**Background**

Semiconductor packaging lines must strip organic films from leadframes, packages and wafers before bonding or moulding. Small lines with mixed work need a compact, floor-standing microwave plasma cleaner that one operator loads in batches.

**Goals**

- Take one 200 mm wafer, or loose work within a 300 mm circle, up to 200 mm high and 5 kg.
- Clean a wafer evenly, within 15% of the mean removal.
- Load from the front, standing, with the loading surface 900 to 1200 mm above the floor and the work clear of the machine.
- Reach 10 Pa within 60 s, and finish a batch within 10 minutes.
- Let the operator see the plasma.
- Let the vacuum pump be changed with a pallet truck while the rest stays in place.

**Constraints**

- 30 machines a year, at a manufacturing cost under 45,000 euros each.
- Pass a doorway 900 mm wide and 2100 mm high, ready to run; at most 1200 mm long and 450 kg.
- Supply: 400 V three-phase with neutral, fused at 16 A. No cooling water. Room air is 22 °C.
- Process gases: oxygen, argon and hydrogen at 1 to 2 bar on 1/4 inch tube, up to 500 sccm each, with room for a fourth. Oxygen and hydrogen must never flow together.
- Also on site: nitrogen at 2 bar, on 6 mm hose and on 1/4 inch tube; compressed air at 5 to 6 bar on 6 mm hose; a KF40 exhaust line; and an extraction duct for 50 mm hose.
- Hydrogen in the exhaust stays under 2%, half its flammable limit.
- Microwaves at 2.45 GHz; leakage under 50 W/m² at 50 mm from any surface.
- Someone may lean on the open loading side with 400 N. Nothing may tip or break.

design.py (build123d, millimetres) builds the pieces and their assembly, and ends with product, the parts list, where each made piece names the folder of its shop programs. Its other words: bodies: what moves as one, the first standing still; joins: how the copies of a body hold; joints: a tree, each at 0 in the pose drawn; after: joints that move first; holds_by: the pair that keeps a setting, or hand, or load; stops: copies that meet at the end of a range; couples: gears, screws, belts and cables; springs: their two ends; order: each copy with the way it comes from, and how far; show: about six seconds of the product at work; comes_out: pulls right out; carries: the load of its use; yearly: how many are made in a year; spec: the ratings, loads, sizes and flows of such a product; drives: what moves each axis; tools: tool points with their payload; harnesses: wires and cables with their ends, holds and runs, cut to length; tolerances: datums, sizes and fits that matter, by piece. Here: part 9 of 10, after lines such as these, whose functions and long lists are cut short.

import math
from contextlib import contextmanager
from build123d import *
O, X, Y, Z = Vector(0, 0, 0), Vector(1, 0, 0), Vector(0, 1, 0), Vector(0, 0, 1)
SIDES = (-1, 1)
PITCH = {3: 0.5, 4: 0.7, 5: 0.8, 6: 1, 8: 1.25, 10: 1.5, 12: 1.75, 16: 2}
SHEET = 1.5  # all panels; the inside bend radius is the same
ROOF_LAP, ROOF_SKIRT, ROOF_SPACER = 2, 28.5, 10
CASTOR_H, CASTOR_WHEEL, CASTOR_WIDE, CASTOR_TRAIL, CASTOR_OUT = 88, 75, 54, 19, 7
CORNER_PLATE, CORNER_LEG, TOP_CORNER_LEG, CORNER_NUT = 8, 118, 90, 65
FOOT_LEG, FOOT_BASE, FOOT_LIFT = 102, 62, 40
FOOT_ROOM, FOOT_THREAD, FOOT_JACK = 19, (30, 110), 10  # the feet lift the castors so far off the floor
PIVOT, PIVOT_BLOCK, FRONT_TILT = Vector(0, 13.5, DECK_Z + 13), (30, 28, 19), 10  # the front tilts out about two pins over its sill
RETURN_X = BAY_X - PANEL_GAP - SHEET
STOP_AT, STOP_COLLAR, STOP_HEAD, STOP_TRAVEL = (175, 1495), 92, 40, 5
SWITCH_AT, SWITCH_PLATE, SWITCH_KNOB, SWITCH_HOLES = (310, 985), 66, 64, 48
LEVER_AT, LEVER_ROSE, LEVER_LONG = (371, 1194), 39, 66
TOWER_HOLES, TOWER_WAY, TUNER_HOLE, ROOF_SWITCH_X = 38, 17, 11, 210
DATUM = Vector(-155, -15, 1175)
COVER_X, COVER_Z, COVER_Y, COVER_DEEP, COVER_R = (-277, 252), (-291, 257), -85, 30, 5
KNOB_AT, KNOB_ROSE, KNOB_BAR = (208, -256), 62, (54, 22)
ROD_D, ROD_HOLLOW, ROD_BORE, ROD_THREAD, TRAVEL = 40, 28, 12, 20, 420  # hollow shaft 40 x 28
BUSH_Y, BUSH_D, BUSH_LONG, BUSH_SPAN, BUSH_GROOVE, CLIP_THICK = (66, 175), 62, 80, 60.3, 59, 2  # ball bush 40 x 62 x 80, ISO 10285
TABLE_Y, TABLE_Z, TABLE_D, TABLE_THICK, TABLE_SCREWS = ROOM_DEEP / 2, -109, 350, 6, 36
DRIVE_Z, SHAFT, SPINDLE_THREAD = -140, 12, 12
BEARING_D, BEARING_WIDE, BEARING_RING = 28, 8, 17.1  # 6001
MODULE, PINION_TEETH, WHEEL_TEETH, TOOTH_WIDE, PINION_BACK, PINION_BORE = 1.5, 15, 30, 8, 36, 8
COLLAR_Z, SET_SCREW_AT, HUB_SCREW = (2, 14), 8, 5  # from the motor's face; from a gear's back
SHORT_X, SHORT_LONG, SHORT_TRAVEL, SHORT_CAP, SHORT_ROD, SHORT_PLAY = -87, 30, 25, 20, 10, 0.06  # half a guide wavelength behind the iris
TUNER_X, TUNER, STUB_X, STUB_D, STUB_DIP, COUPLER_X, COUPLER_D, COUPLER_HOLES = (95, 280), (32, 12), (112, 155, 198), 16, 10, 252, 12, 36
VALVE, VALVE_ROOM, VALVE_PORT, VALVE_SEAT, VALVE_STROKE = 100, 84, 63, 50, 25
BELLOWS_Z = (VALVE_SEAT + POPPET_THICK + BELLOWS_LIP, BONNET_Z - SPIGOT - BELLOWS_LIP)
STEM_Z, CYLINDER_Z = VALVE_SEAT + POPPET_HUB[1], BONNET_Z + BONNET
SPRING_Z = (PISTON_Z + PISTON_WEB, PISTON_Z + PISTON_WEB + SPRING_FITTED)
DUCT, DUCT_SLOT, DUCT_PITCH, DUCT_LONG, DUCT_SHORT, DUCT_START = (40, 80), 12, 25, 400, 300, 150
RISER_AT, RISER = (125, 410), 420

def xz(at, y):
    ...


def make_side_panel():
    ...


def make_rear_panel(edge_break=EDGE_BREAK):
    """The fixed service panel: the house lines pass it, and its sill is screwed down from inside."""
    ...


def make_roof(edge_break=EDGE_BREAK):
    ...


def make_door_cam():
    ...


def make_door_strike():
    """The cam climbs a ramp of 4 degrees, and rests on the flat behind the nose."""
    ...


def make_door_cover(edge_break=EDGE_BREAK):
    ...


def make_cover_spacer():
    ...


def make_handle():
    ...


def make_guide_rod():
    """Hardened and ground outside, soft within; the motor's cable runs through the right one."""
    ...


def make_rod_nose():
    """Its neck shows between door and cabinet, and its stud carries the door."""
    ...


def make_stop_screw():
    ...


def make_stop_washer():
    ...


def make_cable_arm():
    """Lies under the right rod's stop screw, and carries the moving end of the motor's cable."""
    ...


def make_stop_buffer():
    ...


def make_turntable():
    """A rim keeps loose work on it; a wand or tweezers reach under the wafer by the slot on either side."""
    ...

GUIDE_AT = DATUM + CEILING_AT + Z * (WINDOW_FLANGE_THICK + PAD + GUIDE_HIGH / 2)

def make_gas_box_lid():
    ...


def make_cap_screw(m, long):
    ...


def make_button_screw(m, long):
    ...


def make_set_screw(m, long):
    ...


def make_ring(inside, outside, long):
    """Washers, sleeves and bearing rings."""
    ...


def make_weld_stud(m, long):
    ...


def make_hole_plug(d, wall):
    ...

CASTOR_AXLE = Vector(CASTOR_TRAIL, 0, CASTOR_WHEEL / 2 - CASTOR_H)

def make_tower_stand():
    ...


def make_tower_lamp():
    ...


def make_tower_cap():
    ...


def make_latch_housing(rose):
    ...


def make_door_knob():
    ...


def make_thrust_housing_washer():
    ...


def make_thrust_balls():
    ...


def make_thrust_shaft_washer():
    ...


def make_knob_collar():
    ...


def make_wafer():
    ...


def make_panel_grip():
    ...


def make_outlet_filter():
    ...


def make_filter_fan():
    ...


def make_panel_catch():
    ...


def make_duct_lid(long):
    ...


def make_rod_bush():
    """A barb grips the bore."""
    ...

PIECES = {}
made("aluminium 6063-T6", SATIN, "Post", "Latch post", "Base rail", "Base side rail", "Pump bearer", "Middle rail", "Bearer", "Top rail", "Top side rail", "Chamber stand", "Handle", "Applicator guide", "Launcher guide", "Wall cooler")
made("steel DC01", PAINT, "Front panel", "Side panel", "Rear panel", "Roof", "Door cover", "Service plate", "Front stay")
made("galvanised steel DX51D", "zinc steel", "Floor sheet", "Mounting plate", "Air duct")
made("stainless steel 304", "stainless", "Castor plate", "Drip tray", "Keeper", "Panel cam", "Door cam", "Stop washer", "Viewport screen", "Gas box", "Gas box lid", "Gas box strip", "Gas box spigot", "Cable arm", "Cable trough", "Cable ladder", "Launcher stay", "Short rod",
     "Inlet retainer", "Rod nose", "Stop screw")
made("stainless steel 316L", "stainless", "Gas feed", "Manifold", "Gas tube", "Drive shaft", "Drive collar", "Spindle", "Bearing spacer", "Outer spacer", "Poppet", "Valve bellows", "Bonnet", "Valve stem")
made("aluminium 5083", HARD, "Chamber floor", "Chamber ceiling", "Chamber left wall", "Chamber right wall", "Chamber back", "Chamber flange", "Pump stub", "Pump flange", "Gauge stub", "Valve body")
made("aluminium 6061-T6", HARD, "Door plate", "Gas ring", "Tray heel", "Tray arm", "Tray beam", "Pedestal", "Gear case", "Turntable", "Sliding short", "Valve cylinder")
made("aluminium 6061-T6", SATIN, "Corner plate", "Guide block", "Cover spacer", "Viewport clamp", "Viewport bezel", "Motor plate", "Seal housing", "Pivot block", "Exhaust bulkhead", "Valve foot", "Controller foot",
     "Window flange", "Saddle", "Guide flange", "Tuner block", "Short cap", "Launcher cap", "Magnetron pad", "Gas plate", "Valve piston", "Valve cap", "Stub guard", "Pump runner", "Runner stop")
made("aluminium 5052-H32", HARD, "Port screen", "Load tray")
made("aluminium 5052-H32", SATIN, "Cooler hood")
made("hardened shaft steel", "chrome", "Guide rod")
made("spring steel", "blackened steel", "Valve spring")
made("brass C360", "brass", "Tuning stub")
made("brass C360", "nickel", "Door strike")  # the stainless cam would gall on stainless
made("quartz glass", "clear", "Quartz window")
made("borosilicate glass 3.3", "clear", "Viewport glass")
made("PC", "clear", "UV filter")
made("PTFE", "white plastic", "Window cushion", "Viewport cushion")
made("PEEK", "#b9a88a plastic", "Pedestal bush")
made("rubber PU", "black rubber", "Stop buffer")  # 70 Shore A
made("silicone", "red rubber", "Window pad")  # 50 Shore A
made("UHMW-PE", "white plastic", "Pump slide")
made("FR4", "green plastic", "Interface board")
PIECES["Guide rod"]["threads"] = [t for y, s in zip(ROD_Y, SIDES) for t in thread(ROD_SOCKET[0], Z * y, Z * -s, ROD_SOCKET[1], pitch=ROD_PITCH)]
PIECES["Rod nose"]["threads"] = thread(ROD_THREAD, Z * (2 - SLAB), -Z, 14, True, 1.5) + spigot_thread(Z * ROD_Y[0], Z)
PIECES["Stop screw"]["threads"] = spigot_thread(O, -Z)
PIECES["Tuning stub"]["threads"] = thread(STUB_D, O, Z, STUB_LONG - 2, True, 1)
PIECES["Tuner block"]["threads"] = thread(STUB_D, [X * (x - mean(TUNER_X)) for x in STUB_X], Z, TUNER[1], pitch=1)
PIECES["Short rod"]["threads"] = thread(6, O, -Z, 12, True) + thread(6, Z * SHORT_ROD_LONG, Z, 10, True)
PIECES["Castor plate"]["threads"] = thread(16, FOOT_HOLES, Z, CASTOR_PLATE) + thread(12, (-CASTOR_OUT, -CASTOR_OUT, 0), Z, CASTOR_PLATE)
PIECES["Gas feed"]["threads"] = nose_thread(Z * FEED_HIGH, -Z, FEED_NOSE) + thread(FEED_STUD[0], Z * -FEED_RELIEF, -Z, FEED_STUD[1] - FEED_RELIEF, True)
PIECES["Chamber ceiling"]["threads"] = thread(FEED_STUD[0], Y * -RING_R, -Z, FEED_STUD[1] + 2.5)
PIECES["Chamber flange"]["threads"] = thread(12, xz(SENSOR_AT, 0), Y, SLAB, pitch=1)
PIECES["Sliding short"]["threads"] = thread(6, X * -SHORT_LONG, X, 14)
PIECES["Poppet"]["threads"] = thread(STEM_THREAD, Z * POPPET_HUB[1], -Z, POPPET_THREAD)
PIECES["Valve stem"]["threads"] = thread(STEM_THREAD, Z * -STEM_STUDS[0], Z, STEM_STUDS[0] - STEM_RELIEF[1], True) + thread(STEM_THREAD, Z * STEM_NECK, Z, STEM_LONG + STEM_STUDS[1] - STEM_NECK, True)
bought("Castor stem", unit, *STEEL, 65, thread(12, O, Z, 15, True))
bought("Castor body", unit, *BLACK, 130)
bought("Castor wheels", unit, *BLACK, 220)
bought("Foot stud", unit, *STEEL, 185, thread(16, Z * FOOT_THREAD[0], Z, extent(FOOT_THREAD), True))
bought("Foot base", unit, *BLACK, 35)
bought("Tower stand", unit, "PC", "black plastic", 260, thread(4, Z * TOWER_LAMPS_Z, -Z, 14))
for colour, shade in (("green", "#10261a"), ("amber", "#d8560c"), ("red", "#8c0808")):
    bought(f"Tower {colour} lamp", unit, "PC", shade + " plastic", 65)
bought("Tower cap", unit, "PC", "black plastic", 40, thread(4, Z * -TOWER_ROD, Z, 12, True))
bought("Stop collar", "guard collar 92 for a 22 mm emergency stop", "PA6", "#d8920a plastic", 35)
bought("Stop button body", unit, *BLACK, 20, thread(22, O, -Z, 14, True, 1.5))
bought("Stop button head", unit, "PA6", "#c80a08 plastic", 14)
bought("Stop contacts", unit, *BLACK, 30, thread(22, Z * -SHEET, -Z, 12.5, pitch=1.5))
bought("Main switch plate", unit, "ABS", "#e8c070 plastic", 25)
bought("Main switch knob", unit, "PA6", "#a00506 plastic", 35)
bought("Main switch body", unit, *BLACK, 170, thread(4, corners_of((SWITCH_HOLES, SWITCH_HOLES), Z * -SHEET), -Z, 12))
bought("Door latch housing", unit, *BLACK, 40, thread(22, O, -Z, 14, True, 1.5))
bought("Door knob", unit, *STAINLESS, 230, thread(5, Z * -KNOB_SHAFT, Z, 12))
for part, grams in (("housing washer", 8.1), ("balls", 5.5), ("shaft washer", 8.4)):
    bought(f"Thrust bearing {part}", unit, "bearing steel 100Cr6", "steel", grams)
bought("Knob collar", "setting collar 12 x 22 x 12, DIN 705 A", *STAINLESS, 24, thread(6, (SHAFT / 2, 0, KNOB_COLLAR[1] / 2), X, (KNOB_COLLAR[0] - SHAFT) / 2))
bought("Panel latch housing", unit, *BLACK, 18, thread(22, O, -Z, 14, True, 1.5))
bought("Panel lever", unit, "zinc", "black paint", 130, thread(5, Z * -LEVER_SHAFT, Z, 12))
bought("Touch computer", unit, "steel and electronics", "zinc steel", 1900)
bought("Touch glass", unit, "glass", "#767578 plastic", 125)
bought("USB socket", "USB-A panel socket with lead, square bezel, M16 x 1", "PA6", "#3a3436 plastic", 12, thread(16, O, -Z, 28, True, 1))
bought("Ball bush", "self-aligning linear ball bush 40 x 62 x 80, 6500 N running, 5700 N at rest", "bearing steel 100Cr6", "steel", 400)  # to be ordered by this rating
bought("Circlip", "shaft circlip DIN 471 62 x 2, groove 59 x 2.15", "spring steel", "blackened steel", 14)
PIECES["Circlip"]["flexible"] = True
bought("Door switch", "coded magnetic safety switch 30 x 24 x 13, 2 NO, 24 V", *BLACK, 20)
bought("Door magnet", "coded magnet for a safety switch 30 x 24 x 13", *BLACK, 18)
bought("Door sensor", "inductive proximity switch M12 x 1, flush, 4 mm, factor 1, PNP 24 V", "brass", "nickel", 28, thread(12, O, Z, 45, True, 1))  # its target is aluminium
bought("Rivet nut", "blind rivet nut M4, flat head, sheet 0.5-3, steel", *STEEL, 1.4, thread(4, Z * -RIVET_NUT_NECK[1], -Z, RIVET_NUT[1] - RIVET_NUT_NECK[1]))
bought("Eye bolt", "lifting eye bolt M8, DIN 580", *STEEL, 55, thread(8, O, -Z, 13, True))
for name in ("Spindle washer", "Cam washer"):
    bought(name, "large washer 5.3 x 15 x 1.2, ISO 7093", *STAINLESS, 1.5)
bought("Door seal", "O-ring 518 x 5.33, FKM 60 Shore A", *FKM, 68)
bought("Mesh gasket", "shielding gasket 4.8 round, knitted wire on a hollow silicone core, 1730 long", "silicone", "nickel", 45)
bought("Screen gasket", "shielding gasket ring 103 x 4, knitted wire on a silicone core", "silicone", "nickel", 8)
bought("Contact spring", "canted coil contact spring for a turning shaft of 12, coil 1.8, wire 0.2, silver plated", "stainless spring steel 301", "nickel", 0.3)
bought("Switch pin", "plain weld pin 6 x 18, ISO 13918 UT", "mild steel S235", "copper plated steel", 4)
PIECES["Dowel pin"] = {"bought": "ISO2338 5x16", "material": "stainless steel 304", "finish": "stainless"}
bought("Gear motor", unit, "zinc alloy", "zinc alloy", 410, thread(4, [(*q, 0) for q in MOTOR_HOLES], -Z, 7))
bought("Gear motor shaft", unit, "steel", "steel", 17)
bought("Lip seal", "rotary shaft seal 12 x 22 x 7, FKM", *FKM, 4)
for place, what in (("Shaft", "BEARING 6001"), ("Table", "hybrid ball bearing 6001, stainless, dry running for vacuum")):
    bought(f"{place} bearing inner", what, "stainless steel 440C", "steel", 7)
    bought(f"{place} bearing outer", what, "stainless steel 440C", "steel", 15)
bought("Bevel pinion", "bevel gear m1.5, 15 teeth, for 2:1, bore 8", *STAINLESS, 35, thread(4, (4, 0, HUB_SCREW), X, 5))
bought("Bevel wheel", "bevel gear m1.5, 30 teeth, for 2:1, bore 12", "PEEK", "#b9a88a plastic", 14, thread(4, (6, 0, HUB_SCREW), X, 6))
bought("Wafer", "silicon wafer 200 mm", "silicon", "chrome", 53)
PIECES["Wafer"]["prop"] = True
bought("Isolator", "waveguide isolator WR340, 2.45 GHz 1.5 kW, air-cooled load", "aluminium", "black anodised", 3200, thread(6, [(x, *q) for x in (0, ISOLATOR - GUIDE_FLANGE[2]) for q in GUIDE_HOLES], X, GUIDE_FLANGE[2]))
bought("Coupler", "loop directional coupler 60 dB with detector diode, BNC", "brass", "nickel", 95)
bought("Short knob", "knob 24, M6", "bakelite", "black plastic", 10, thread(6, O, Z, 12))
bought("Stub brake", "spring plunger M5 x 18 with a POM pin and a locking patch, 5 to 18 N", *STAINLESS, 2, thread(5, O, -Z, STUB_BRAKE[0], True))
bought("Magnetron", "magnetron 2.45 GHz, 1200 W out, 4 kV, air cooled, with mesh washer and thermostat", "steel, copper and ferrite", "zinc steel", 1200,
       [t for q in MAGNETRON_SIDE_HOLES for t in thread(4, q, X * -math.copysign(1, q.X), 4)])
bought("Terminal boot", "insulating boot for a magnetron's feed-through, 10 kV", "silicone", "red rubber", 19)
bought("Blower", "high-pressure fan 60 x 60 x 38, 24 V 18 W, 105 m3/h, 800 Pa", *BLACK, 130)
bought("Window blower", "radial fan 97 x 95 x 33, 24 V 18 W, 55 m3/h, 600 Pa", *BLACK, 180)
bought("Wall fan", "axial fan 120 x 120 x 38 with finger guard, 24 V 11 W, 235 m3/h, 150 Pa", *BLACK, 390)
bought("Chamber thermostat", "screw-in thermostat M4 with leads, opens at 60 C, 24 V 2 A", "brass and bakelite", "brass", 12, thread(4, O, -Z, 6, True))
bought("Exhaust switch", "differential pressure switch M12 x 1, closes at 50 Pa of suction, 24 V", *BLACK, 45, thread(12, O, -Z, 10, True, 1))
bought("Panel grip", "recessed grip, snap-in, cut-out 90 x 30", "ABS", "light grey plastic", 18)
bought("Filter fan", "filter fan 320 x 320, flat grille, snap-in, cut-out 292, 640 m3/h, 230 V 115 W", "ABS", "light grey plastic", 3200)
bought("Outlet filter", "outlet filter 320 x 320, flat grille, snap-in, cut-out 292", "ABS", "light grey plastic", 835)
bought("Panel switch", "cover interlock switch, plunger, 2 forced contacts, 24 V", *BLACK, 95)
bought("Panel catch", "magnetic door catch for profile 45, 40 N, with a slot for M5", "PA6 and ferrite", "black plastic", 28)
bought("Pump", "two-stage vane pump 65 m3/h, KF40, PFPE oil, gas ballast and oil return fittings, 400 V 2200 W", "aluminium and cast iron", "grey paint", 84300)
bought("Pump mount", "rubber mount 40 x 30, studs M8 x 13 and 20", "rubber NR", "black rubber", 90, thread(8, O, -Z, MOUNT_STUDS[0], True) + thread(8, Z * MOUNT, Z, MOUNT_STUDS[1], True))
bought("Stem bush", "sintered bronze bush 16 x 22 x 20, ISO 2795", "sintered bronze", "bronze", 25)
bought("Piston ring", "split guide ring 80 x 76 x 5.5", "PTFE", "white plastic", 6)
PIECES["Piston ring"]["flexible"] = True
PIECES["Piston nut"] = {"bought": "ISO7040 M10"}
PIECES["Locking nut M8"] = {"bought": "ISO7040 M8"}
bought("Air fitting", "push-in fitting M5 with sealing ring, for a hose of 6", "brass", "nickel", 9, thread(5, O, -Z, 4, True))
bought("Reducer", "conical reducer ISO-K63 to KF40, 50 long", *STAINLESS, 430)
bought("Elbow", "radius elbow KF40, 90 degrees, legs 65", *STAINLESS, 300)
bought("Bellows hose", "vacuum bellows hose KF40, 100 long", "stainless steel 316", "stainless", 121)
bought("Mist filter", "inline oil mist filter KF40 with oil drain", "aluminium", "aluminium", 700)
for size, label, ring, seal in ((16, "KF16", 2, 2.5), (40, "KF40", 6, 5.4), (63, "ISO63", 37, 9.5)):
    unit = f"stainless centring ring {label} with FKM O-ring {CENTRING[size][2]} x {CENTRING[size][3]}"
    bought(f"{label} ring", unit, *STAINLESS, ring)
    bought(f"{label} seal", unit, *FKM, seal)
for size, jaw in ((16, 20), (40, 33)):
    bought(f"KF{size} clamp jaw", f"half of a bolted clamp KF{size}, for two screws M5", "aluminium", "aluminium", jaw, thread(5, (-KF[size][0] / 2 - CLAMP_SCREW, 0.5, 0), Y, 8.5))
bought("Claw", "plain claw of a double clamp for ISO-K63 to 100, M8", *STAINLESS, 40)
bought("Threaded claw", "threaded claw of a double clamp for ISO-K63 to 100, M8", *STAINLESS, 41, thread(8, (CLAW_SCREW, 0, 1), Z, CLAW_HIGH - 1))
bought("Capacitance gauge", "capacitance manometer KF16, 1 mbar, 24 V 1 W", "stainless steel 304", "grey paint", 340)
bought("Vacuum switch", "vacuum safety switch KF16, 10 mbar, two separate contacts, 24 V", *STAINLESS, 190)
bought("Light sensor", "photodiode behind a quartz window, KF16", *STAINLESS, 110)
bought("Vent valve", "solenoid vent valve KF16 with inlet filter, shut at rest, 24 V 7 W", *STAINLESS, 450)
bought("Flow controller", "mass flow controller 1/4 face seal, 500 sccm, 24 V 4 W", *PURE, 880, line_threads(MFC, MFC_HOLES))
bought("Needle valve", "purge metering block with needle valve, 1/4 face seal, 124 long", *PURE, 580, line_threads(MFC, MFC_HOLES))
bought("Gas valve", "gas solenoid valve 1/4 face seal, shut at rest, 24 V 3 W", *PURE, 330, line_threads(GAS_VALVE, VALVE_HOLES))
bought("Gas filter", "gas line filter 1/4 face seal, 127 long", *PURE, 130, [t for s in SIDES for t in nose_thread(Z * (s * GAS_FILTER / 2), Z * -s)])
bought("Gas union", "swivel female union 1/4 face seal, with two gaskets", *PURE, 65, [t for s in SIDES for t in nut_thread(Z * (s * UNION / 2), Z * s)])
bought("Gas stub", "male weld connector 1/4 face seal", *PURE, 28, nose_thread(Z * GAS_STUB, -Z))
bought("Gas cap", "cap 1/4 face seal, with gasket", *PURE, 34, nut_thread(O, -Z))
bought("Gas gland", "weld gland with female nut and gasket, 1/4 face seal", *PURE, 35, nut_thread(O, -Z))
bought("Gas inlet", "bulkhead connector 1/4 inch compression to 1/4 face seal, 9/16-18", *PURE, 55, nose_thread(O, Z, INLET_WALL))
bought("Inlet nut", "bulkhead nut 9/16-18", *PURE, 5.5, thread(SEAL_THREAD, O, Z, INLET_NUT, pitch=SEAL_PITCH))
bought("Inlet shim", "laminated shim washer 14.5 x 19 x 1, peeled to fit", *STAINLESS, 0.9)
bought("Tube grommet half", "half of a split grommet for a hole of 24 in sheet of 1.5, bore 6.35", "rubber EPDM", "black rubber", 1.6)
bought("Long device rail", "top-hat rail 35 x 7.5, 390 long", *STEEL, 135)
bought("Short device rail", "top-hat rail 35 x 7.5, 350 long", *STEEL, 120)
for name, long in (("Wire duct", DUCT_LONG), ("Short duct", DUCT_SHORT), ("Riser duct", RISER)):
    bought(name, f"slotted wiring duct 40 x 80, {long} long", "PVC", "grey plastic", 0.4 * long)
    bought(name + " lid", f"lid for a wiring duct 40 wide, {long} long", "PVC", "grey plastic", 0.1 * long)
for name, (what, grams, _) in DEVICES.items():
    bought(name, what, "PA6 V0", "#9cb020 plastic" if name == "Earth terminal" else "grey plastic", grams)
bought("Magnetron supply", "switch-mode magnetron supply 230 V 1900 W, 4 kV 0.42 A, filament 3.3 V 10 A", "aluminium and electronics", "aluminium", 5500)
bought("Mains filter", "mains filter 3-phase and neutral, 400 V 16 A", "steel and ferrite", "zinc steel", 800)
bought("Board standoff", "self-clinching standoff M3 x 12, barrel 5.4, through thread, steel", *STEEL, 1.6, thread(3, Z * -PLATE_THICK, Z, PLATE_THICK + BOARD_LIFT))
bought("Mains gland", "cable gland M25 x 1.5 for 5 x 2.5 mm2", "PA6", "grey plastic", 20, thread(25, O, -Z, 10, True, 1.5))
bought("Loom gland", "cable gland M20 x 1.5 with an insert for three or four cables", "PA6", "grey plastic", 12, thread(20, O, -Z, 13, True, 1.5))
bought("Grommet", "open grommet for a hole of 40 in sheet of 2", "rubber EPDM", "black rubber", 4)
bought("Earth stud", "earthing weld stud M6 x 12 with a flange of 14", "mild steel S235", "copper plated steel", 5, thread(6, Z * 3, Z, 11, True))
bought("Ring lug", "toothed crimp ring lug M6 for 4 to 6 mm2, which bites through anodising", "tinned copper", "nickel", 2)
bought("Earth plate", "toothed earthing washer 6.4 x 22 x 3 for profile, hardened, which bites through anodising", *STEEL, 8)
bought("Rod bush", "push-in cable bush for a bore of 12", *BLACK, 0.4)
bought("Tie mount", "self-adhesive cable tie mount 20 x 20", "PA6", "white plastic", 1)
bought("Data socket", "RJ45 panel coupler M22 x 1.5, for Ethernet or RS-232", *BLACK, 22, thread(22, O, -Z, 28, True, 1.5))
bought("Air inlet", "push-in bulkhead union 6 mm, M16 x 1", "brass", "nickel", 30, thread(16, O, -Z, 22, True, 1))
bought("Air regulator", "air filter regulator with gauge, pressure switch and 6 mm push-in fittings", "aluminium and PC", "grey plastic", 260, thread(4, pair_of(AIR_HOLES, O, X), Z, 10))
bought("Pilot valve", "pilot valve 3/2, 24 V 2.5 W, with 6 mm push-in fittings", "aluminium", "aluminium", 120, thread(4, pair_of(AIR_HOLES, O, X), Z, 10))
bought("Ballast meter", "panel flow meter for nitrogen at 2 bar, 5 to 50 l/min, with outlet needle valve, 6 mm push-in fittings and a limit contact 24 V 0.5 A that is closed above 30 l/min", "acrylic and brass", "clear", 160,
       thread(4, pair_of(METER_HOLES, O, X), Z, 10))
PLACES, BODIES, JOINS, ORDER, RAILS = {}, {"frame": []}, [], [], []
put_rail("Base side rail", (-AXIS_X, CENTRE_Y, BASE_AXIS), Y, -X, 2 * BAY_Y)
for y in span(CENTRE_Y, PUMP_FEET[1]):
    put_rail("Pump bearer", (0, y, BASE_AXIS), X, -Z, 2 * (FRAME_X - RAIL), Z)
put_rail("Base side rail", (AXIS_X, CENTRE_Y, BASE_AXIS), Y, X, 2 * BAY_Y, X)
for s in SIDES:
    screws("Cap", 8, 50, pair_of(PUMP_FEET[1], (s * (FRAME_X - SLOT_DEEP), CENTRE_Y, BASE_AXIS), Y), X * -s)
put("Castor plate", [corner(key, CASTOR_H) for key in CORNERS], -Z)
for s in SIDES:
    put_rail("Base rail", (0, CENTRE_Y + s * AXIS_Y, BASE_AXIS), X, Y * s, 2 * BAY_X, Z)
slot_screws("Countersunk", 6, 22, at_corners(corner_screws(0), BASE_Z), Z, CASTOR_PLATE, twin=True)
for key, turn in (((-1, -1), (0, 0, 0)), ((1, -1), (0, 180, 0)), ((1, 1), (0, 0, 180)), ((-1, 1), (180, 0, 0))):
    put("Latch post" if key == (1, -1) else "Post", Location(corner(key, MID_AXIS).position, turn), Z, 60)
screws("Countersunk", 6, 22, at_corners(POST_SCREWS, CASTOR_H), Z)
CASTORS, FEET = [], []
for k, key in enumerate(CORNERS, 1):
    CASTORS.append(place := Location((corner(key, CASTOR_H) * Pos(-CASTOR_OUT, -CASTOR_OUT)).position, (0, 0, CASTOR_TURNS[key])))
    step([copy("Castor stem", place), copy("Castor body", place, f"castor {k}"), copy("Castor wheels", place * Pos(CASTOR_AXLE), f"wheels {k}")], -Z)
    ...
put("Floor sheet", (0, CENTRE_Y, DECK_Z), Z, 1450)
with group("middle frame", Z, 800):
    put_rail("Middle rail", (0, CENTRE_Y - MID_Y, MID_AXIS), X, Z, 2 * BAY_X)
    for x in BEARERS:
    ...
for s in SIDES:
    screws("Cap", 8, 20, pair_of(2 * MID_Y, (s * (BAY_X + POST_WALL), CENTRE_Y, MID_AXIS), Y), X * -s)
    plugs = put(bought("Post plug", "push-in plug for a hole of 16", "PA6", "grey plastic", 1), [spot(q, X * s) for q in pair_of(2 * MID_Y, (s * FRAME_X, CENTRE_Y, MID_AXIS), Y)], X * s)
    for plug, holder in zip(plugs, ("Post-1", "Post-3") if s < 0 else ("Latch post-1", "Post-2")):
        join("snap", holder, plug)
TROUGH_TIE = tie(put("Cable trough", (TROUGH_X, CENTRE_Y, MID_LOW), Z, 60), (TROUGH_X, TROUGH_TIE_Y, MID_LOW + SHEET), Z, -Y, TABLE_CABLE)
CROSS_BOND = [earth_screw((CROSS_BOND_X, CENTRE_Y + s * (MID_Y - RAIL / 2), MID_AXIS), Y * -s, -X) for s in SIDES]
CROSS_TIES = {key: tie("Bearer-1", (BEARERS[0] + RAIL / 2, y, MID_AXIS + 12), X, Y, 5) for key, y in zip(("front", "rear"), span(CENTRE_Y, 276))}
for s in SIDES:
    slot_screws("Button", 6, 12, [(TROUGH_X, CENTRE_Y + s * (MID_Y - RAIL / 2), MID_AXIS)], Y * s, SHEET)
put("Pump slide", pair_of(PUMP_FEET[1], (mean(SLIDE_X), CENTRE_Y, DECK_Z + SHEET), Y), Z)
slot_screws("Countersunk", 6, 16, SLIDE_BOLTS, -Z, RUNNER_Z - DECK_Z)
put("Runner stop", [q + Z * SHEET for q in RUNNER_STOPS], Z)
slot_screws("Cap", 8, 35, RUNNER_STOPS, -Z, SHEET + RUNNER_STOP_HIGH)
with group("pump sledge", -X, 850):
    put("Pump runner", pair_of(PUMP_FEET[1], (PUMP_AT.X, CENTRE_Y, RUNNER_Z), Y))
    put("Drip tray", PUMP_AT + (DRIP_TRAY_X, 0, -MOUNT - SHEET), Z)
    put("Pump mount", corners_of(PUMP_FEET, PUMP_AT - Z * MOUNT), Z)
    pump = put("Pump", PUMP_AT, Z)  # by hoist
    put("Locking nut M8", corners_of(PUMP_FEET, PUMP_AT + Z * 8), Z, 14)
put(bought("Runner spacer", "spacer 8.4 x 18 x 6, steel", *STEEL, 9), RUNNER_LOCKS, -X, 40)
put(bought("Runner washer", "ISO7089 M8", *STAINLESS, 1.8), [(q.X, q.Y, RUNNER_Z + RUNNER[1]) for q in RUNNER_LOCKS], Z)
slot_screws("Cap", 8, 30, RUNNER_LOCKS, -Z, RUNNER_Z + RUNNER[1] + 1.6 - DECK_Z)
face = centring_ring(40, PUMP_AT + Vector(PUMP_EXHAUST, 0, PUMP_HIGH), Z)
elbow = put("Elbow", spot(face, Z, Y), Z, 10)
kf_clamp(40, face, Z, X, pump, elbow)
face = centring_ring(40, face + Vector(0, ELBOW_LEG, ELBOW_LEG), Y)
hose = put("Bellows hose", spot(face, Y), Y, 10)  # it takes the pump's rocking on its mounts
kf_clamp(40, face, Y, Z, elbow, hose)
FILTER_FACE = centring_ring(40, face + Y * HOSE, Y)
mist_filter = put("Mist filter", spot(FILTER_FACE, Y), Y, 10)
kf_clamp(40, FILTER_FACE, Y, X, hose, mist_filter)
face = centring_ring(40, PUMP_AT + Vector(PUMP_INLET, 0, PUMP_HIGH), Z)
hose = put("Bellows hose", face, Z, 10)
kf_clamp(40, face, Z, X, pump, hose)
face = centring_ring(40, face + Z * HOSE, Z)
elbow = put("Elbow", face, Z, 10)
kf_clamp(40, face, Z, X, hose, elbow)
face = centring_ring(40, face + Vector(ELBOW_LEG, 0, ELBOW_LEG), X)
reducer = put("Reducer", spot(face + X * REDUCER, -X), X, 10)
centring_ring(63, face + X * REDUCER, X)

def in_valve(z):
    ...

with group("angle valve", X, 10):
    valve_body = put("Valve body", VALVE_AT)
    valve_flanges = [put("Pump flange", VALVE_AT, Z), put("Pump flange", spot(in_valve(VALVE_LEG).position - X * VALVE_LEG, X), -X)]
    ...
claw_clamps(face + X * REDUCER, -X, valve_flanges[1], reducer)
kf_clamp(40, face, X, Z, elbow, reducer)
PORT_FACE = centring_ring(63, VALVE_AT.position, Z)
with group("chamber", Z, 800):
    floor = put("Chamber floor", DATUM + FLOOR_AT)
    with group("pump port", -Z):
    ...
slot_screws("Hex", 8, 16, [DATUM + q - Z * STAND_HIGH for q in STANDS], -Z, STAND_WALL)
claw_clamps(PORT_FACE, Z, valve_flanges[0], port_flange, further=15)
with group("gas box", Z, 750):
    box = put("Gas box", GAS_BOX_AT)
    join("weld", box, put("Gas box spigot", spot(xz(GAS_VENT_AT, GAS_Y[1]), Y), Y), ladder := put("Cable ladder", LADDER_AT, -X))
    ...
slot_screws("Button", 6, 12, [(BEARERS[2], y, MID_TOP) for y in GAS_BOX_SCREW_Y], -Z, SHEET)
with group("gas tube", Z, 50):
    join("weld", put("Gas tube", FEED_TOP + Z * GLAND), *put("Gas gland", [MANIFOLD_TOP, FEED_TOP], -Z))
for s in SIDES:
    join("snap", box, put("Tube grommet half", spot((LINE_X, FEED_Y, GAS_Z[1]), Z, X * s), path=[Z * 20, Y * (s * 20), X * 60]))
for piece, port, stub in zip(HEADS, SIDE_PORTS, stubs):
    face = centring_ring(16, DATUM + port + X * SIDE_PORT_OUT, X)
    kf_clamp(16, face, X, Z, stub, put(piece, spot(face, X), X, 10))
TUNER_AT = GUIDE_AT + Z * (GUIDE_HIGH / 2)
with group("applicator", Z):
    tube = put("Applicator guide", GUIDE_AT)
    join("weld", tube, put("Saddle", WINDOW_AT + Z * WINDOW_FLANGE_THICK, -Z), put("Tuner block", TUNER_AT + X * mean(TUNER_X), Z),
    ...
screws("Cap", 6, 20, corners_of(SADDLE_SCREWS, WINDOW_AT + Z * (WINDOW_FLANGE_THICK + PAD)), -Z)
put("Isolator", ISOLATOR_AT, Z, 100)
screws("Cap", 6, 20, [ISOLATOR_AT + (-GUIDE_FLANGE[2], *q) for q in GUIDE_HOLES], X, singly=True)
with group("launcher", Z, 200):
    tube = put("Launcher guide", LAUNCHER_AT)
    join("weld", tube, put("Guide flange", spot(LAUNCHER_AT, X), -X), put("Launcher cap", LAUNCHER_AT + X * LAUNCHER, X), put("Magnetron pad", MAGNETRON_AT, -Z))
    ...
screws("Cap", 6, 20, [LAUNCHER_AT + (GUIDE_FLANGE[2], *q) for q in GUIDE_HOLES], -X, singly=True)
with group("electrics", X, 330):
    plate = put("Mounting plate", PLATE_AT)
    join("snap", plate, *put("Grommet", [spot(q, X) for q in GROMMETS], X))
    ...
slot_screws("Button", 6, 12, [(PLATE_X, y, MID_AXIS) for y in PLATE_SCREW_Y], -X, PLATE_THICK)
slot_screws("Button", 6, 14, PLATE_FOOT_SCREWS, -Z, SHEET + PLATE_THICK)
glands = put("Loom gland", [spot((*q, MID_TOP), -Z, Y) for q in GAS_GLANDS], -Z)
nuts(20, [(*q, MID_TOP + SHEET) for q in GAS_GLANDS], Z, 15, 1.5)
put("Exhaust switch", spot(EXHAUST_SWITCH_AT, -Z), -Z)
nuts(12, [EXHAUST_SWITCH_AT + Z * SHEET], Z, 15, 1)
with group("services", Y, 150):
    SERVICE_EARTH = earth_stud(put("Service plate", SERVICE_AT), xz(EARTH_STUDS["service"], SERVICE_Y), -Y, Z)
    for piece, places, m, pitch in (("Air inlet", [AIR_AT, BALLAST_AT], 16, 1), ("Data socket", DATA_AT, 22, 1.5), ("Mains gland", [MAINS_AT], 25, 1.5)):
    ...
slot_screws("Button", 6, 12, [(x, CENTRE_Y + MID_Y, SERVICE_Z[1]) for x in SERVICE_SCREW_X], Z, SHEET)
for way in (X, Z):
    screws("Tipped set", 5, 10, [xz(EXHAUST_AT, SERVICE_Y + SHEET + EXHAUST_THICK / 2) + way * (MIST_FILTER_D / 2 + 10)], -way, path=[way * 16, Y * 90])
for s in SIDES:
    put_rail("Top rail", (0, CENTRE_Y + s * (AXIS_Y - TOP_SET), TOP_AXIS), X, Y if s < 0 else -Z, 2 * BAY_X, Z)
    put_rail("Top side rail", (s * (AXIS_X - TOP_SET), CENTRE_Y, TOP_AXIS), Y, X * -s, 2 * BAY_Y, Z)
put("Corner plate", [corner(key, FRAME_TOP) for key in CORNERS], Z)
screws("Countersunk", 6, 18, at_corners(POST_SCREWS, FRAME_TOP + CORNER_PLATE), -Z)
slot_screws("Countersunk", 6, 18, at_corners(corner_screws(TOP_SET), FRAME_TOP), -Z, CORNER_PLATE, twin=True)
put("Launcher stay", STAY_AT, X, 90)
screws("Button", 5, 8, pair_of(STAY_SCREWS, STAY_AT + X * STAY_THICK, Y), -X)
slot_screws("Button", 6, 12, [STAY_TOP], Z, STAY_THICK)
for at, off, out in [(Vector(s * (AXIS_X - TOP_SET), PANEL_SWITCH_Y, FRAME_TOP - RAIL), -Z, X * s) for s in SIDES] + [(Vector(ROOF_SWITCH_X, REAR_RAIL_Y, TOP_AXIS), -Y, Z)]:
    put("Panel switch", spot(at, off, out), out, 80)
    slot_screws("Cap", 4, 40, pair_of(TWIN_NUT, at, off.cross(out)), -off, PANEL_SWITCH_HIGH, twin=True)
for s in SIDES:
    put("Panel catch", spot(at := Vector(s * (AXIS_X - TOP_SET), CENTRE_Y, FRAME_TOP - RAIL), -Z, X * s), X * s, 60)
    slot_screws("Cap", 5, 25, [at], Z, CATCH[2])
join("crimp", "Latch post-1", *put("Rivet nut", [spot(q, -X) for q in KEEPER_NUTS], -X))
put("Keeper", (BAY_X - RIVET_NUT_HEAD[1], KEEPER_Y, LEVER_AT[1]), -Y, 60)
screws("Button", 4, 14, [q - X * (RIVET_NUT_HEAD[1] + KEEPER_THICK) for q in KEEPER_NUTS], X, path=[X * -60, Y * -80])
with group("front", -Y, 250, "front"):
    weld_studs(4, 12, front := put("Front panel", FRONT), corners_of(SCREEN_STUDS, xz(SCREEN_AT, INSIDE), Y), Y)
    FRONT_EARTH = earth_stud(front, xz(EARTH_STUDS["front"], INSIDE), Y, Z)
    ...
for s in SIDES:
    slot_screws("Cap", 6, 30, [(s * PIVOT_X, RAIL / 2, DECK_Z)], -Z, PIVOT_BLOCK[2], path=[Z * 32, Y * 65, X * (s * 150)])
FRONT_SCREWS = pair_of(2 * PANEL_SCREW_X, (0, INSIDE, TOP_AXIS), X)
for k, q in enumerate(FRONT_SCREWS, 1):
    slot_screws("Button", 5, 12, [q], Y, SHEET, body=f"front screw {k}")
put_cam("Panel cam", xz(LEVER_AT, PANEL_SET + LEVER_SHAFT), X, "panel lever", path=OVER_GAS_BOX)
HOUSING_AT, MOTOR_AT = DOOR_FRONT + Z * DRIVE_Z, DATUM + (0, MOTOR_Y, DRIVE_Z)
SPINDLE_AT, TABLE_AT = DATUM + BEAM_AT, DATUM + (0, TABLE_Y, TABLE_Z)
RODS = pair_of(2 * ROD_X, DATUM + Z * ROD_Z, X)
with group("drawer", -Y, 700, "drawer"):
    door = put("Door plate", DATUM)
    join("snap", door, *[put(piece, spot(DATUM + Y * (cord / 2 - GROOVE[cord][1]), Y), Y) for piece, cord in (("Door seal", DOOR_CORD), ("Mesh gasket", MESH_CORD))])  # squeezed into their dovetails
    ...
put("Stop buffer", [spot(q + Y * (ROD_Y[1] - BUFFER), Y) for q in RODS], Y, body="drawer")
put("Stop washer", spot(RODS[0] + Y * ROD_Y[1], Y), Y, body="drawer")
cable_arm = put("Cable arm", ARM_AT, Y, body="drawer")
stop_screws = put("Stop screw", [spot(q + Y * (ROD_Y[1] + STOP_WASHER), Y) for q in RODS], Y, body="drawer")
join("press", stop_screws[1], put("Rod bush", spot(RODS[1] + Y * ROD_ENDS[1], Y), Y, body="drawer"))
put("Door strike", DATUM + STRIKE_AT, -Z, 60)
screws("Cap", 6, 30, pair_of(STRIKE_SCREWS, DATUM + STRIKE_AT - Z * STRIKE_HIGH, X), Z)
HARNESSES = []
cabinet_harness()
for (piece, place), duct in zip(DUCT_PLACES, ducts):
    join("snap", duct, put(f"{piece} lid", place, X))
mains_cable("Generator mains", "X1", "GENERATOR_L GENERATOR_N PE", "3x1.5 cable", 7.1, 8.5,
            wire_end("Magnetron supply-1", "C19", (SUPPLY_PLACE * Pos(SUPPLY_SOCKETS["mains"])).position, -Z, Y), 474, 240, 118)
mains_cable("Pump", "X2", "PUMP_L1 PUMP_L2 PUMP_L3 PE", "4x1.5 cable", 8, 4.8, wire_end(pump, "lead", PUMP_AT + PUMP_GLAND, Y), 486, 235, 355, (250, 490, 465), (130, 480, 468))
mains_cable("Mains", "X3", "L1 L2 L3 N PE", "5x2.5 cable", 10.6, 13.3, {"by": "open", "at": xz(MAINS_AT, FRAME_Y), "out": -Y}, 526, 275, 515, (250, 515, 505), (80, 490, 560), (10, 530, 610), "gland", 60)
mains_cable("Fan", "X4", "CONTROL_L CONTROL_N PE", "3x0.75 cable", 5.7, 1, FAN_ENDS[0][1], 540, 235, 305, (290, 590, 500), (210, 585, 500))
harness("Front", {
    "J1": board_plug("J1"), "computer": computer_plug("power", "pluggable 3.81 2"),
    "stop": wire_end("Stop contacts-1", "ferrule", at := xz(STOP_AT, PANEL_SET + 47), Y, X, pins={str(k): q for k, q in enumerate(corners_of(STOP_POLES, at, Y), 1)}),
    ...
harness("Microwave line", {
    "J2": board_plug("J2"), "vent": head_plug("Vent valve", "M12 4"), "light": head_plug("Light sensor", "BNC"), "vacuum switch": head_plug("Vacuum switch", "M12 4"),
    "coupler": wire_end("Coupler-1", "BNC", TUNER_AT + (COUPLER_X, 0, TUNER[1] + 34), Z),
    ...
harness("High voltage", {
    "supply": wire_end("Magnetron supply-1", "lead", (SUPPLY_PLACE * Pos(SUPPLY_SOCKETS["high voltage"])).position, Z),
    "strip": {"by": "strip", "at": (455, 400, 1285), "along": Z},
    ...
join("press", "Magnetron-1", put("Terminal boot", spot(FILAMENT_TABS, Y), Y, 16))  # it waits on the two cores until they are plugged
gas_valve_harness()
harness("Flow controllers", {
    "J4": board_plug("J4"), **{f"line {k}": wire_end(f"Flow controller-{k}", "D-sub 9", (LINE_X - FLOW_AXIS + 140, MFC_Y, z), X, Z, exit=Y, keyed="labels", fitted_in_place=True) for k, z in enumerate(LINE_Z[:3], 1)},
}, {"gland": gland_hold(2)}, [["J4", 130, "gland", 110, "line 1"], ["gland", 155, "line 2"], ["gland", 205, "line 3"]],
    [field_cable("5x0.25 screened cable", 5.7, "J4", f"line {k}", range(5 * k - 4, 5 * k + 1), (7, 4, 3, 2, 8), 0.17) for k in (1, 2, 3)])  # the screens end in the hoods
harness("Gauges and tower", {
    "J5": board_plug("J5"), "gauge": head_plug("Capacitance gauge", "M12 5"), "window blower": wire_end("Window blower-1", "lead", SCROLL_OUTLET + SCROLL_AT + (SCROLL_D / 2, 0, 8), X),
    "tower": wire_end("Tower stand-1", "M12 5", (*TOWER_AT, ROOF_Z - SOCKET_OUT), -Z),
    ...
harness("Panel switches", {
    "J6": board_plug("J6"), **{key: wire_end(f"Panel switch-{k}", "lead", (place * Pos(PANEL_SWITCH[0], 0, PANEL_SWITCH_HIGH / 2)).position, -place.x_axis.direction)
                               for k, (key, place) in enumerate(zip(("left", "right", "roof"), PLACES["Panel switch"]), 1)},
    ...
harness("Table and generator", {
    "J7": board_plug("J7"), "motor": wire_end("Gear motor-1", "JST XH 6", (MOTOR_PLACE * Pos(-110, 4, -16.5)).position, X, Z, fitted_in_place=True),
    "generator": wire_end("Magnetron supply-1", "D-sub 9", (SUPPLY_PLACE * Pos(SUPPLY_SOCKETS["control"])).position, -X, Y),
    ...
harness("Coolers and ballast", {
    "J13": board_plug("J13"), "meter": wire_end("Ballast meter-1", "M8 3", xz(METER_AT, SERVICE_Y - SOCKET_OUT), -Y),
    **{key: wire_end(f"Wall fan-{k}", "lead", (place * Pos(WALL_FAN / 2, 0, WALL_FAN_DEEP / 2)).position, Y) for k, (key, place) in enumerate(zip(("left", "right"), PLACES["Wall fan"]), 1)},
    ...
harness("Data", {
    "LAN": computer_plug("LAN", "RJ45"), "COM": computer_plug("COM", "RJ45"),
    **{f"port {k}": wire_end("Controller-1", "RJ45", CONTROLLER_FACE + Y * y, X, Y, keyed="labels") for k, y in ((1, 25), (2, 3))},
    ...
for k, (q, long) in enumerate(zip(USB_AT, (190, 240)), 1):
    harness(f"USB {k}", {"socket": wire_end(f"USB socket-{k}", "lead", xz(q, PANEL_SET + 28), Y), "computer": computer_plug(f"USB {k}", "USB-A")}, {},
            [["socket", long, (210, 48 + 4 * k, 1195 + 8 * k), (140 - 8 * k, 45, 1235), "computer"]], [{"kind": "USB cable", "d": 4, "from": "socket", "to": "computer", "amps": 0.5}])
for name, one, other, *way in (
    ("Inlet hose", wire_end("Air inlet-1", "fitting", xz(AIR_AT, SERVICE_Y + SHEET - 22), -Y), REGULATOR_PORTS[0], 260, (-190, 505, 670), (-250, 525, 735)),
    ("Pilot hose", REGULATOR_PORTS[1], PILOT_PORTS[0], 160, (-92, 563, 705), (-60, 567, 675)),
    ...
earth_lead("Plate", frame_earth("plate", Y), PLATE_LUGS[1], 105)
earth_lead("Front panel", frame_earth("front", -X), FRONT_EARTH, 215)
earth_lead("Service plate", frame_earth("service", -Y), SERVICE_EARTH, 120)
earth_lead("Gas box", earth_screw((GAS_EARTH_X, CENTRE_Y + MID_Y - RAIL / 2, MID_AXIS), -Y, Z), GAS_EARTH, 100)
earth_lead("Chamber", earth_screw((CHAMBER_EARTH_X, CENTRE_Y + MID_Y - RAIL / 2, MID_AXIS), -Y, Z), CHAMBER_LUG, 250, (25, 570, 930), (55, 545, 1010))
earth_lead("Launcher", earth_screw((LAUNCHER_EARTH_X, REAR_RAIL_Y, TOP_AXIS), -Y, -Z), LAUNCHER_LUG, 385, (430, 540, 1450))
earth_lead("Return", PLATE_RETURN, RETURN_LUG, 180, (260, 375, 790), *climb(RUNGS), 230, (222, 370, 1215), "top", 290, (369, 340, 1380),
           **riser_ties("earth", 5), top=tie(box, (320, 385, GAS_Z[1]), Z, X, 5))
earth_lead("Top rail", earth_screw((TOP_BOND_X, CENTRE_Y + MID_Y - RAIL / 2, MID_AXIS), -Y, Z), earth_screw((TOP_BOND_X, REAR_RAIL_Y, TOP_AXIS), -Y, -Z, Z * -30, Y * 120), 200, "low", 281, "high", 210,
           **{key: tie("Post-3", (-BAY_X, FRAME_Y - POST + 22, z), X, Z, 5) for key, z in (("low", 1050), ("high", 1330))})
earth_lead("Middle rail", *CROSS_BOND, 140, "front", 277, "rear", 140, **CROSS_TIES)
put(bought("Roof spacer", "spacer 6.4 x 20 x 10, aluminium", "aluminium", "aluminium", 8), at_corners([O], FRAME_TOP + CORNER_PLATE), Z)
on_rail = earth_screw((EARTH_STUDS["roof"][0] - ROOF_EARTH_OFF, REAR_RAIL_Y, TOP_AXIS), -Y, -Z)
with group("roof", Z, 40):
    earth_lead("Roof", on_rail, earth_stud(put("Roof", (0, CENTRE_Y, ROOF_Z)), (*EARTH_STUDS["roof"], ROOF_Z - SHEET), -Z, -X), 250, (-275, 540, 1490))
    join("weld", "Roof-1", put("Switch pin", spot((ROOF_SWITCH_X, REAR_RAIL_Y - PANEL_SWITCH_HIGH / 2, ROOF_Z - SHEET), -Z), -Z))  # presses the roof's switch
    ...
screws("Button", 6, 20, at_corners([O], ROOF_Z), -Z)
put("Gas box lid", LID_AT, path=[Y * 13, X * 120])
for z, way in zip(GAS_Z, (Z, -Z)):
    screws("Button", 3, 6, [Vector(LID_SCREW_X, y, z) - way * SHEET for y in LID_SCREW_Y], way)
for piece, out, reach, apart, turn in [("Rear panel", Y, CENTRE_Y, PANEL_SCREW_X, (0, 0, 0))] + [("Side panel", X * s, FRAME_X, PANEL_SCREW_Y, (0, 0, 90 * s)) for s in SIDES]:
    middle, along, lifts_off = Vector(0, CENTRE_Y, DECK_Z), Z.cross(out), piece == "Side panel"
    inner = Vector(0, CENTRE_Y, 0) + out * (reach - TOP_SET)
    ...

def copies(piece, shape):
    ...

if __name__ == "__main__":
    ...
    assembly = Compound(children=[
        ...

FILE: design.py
        *copies("Turntable", make_turntable()),  # Turntable
        *copies("Wafer", make_wafer()),  # Wafer
        *copies("Guide rod", make_guide_rod()),  # Guide rod
        *copies("Rod nose", make_rod_nose()),  # Rod nose
        *copies("Stop screw", make_stop_screw()),  # Stop screw
        *copies("Rod bush", make_rod_bush()),  # Rod bush
        *copies("Door cover", make_door_cover()),  # Door cover
        *copies("Weld stud M6x12", make_weld_stud(6, 12)),  # Weld stud M6x12
        *copies("Cover spacer", make_cover_spacer()),  # Cover spacer
        *copies("Handle", make_handle()),  # Handle
        *copies("Set screw M6x25", make_set_screw(6, 25)),  # Set screw M6x25
        *copies("Door latch housing", make_latch_housing(KNOB_ROSE)),  # Door latch housing
        *copies("Door knob", make_door_knob()),  # Door knob
        *copies("Knob collar", make_knob_collar()),  # Knob collar
        *copies("Set screw M6x8", make_set_screw(6, 8)),  # Set screw M6x8
        *copies("Thrust bearing housing washer", make_thrust_housing_washer()),  # Thrust bearing housing washer
        *copies("Thrust bearing balls", make_thrust_balls()),  # Thrust bearing balls
        *copies("Thrust bearing shaft washer", make_thrust_shaft_washer()),  # Thrust bearing shaft washer
        *copies("Cap screw M6x30", make_cap_screw(6, 30)),  # Cap screw M6x30
        *copies("Button screw M5x40", make_button_screw(5, 40)),  # Button screw M5x40
        *copies("Door cam", make_door_cam()),  # Door cam
        *copies("Stop buffer", make_stop_buffer()),  # Stop buffer
        *copies("Stop washer", make_stop_washer()),  # Stop washer
        *copies("Cable arm", make_cable_arm()),  # Cable arm
        *copies("Door strike", make_door_strike()),  # Door strike
        *copies("Wire duct lid", make_duct_lid(DUCT_LONG)),  # Wire duct lid
        *copies("Short duct lid", make_duct_lid(DUCT_SHORT)),  # Short duct lid
        *copies("Riser duct lid", make_duct_lid(RISER)),  # Riser duct lid
        *copies("Roof spacer", make_ring(6.4, 20, ROOF_SPACER)),  # Roof spacer
        *copies("Roof", make_roof()),  # Roof
        *copies("Switch pin", make_weld_stud(6, CORNER_PLATE + ROOF_SPACER)),  # Switch pin
        *copies("Tuner plug", make_hole_plug(TUNER_HOLE, SHEET)),  # Tuner plug
        *copies("Tower stand", make_tower_stand()),  # Tower stand
        *copies("Tower green lamp", make_tower_lamp()),  # Tower green lamp
        *copies("Tower amber lamp", make_tower_lamp()),  # Tower amber lamp
        *copies("Tower red lamp", make_tower_lamp()),  # Tower red lamp
        *copies("Tower cap", make_tower_cap()),  # Tower cap
        *copies("Button screw M6x20", make_button_screw(6, 20)),  # Button screw M6x20
        *copies("Gas box lid", make_gas_box_lid()),  # Gas box lid
        *copies("Side panel", make_side_panel()),  # Side panel
        *copies("Panel catch", make_panel_catch()),  # Panel catch
        *copies("Panel grip", make_panel_grip()),  # Panel grip
        *copies("Rear panel", make_rear_panel()),  # Rear panel
        *copies("Filter fan", make_filter_fan()),  # Filter fan
        *copies("Outlet filter", make_outlet_filter()),  # Outlet filter
    ])

# Ratings, worked out by hand
#   Vacuum: 18 kN on the door; 15 MPa and 0.3 of bow in the walls; 2.7 MPa in the quartz window, 3 MPa in the viewport's glass
#   Window: its pad, squeezed 20%, puts 2.6 kN on the quartz's rim; 1.2 to 4.5 kN if the quartz is 0.2 thin or thick
#   Door: latched, its O-ring is squeezed 0.13 and its mesh gasket 0.1, by 185 N, which with the thrust bearing takes 0.9 N m at the knob; under vacuum 23% and 25%. The drawer's 0 is its place under vacuum
#   Were the seal's upper half to gape 0.3, the pump's 18 l/s would draw 3 kPa through the gap, 550 N on the door, and shut it
#   400 N on the handle of the latched door: 115 MPa in the cam, 80 MPa in the strike; the strike's screws hold 820 N by friction
#   Angle valve: shut, spring (900 N) and bellows (190 N) less the atmosphere (400 N) leave 690 N, where the O-ring needs 620 N; open the spring gives 1590 N, and air 2400 N at 5 bar
#   Valve spring: 420 to 740 MPa in its coils; shot-peened, its safety for millions of strokes is 1.37
#   Drawer out and loaded: 1110 N on each front ball bush; 3400 N on the right one with 400 N leaning on the handle's right end, against 5700 N, and 65 MPa in its rod; at 0.3 m/s each buffer takes 1400 N
#   Drawer out and loaded: 720 N down on each front stand and 140 N up on each rear one; 25 MPa in the front middle rail
#   400 kg, its centre 810 up; 125 kg on the front left castor, 145 kg with the drawer out; then it tips at 13 degrees, or under 1150 N on the handle
#   Heat: all 4.9 kW into the 880 m3/h that pass the filters warm the cabinet's air by 17 K; the usual 3.2 kW by 11 K
#   Magnetron: 510 W into 85 m3/h, 19 K. Window: 120 W into 11 m3/h at 15 m/s, about 220 C in its middle and under 130 C at its O-ring
#   Chamber: 76 kJ/K; each wall cooler sheds 16 W/K, the whole 45 W/K, into air of 33 C. Its 60 C thermostat settles at 52 C batch after batch (5 minutes in 7 at 1200 W), and at 59 C with no pause
#   Hydrogen: 500 sccm in the ballast's 35 l/min of nitrogen are 1.4%; under 30 l/min the meter's contact shuts the process gas off, short of 2%, which is half the flammable limit
#   Pump's sledge: 88 kg, drawn out with 170 N
#   Earth lugs: 4.2 kN from a screw at 5 N m are 35 MPa under the spring washer
#   Pump 18 l/s on 76 l: 10 Pa within a minute, and 11 Pa at 100 sccm; turntable 25 rpm at 50 of the motor's 60
product = {
    "name": "Microwave plasma cleaner",
    "yearly": 30,

    "pieces": PIECES,
    "bodies": BODIES,
    "joins": JOINS,
    "joints": [
        {"name": "drawer", "type": "slide", "on": "frame", "moves": "drawer", "at": RODS[0] + Y * BUSH_Y[0], "axis": -Y, "range": [0, TRAVEL], "after": {"door latch": 90}},
        {"name": "door latch", "type": "hinge", "on": "drawer", "moves": "door knob", "at": DATUM + xz(KNOB_AT, COVER_Y), "axis": -Y, "range": [0, 90], "holds_by": ["Door latch housing-1", "Door knob-1"]},
        {"name": "table drive", "type": "hinge", "on": "drawer", "moves": "drive shaft", "at": HOUSING_AT, "axis": -Y},
        {"name": "turntable", "type": "hinge", "on": "drawer", "moves": "turntable", "at": SPINDLE_AT, "axis": Z},
        {"name": "vacuum valve", "type": "slide", "on": "frame", "moves": "poppet", "at": in_valve(CYLINDER_Z).position, "axis": -Z, "range": [0, VALVE_STROKE]},  # only its bellows keeps it from turning
        *[{"name": f"front screw {k}", "type": "screw", "on": "frame", "moves": f"front screw {k}", "at": at, "axis": -Y, "pitch": PITCH[5], "range": [0, 360 * 12 / PITCH[5]], "comes_out": True} for k, at in enumerate(FRONT_SCREWS, 1)],
        {"name": "front", "type": "hinge", "on": "frame", "moves": "front", "at": PIVOT + X * RETURN_X, "axis": X, "range": [0, FRONT_TILT], "holds_by": "hand",
         "after": {"door latch": 90, "drawer": TRAVEL, "front screw 1": 360 * 12 / PITCH[5], "front screw 2": 360 * 12 / PITCH[5], "panel latch": 90}},
        {"name": "emergency stop", "type": "slide", "on": "front", "moves": "stop button", "at": xz(STOP_AT, -20), "axis": Y, "range": [0, STOP_TRAVEL], "holds_by": ["Stop button body-1", "Stop button head-1"]},
        {"name": "main switch", "type": "hinge", "on": "front", "moves": "switch knob", "at": xz(SWITCH_AT, 0), "axis": Y, "range": [0, 90], "holds_by": ["Main switch body-1", "Main switch knob-1"]},
        {"name": "panel latch", "type": "hinge", "on": "front", "moves": "panel lever", "at": xz(LEVER_AT, 0), "axis": Y, "range": [0, 90], "holds_by": ["Panel latch housing-1", "Panel lever-1"]},
        {"name": "sliding short", "type": "slide", "on": "frame", "moves": "short", "at": GUIDE_AT + X * SHORT_X, "axis": X, "range": [-SHORT_TRAVEL, SHORT_TRAVEL], "holds_by": [short_lock, "Short rod-1"]},
        *[{"name": f"tuner {k}", "type": "screw", "on": "frame", "moves": f"stub {k}", "at": TUNER_AT + X * x, "axis": Z, "pitch": 1, "range": [-360 * STUB_DIP, 360 * STUB_DIP], "holds_by": [brake, f"Tuning stub-{k}"]}
          for k, (x, brake) in enumerate(zip(STUB_X, stub_brakes), 1)],
        *[{"name": f"swivel {k}", "type": "hinge", "on": "frame", "moves": f"castor {k}", "at": place.position, "axis": Z} for k, place in enumerate(CASTORS, 1)],
        *[{"name": f"wheel {k}", "type": "hinge", "on": f"castor {k}", "moves": f"wheels {k}", "at": (place * Pos(CASTOR_AXLE)).position, "axis": place.y_axis.direction} for k, place in enumerate(CASTORS, 1)],
        *[{"name": f"level {k}", "type": "screw", "on": "frame", "moves": f"foot {k}", "at": [at.X, at.Y, CASTOR_H], "axis": -Z, "pitch": PITCH[16], "range": [0, 360 * (FOOT_LIFT + FOOT_JACK) / PITCH[16]]} for k, at in enumerate(FEET, 1)],
    ],
    "stops": [
        {"joint": "drawer", "at": 0, "between": ["Door plate-1", "Chamber flange-1"]},
        {"joint": "drawer", "at": TRAVEL, "between": ["Stop buffer-1", "Ball bush-2"]},
        {"joint": "front", "at": 0, "between": [front, "Top rail-1"]},
        {"joint": "front", "at": FRONT_TILT, "between": ["Front stay-1", "Middle rail-1"]},
        {"joint": "vacuum valve", "at": 0, "between": [poppet, valve_body]},
        {"joint": "vacuum valve", "at": VALVE_STROKE, "between": [piston, "Valve cylinder-1"]},
        {"joint": "sliding short", "at": -SHORT_TRAVEL, "between": ["Sliding short-1", "Short cap-1"]},
        {"joint": "sliding short", "at": SHORT_TRAVEL, "between": ["Short knob-1", "Short cap-1"]},
        *[{"joint": f"tuner {k}", "at": s * 360 * STUB_DIP, "between": [f"Tuning stub-{k}", stop]} for k in (1, 2, 3) for s, stop in zip(SIDES, ("Tuner block-1", "Stub guard-1"))],
    ],
    "couples": [{"follows": "turntable", "drive": "table drive", "ratio": PINION_TEETH / WHEEL_TEETH, "between": ["Bevel wheel-1", "Bevel pinion-1"]}],
    "springs": [{"copy": "Valve spring-1", "from": ["poppet", in_valve(SPRING_Z[0]).position], "to": ["frame", in_valve(SPRING_Z[1]).position]},
                {"copy": "Valve bellows-1", "from": ["poppet", in_valve(BELLOWS_Z[0]).position], "to": ["frame", in_valve(BELLOWS_Z[1]).position]}],
    "drives": [{"joint": "table drive", "by": ["Gear motor-1", "Gear motor shaft-1"], "rated": 1, "peak": 2.5, "speed": 300, "brake": False},
               {"joint": "vacuum valve", "by": ["Valve cylinder-1", piston], "rated": 2400, "peak": 2900, "speed": 40, "brake": False}],  # air at 5 and 6 bar
    "tools": [{"on": "Turntable-1", "at": TABLE_AT + Z * TABLE_THICK, "payload_kg": 5}],
    "carries": [{"on": ["Turntable-1"], "newtons": 50}],
    "tolerances": {"Drive shaft": {"features": [{"at": [0, SHAFT / 2, COLLAR_Z[1] + BEARING_WIDE / 2], "size": "js5"}]},
                   "together": [["Tray arm", "Tray heel"], ["Tray arm", "Tray beam"]]},
    "harnesses": HARNESSES,
    "order": ORDER,
    "show": [
        {"move": {"main switch": 90}, "seconds": 0.4},
        {"move": {"door latch": 90}, "seconds": 0.5},
        {"move": {"drawer": TRAVEL}, "seconds": 1.2},
        {"move": {"drawer": 0}, "seconds": 1.2},
        {"move": {"door latch": 0}, "seconds": 0.5},
        {"move": {"vacuum valve": VALVE_STROKE}, "seconds": 0.6},
        {"light": True, "seconds": 0.8},
        {"move": {"table drive": 720}, "seconds": 2.4, "steady": True},
    ],
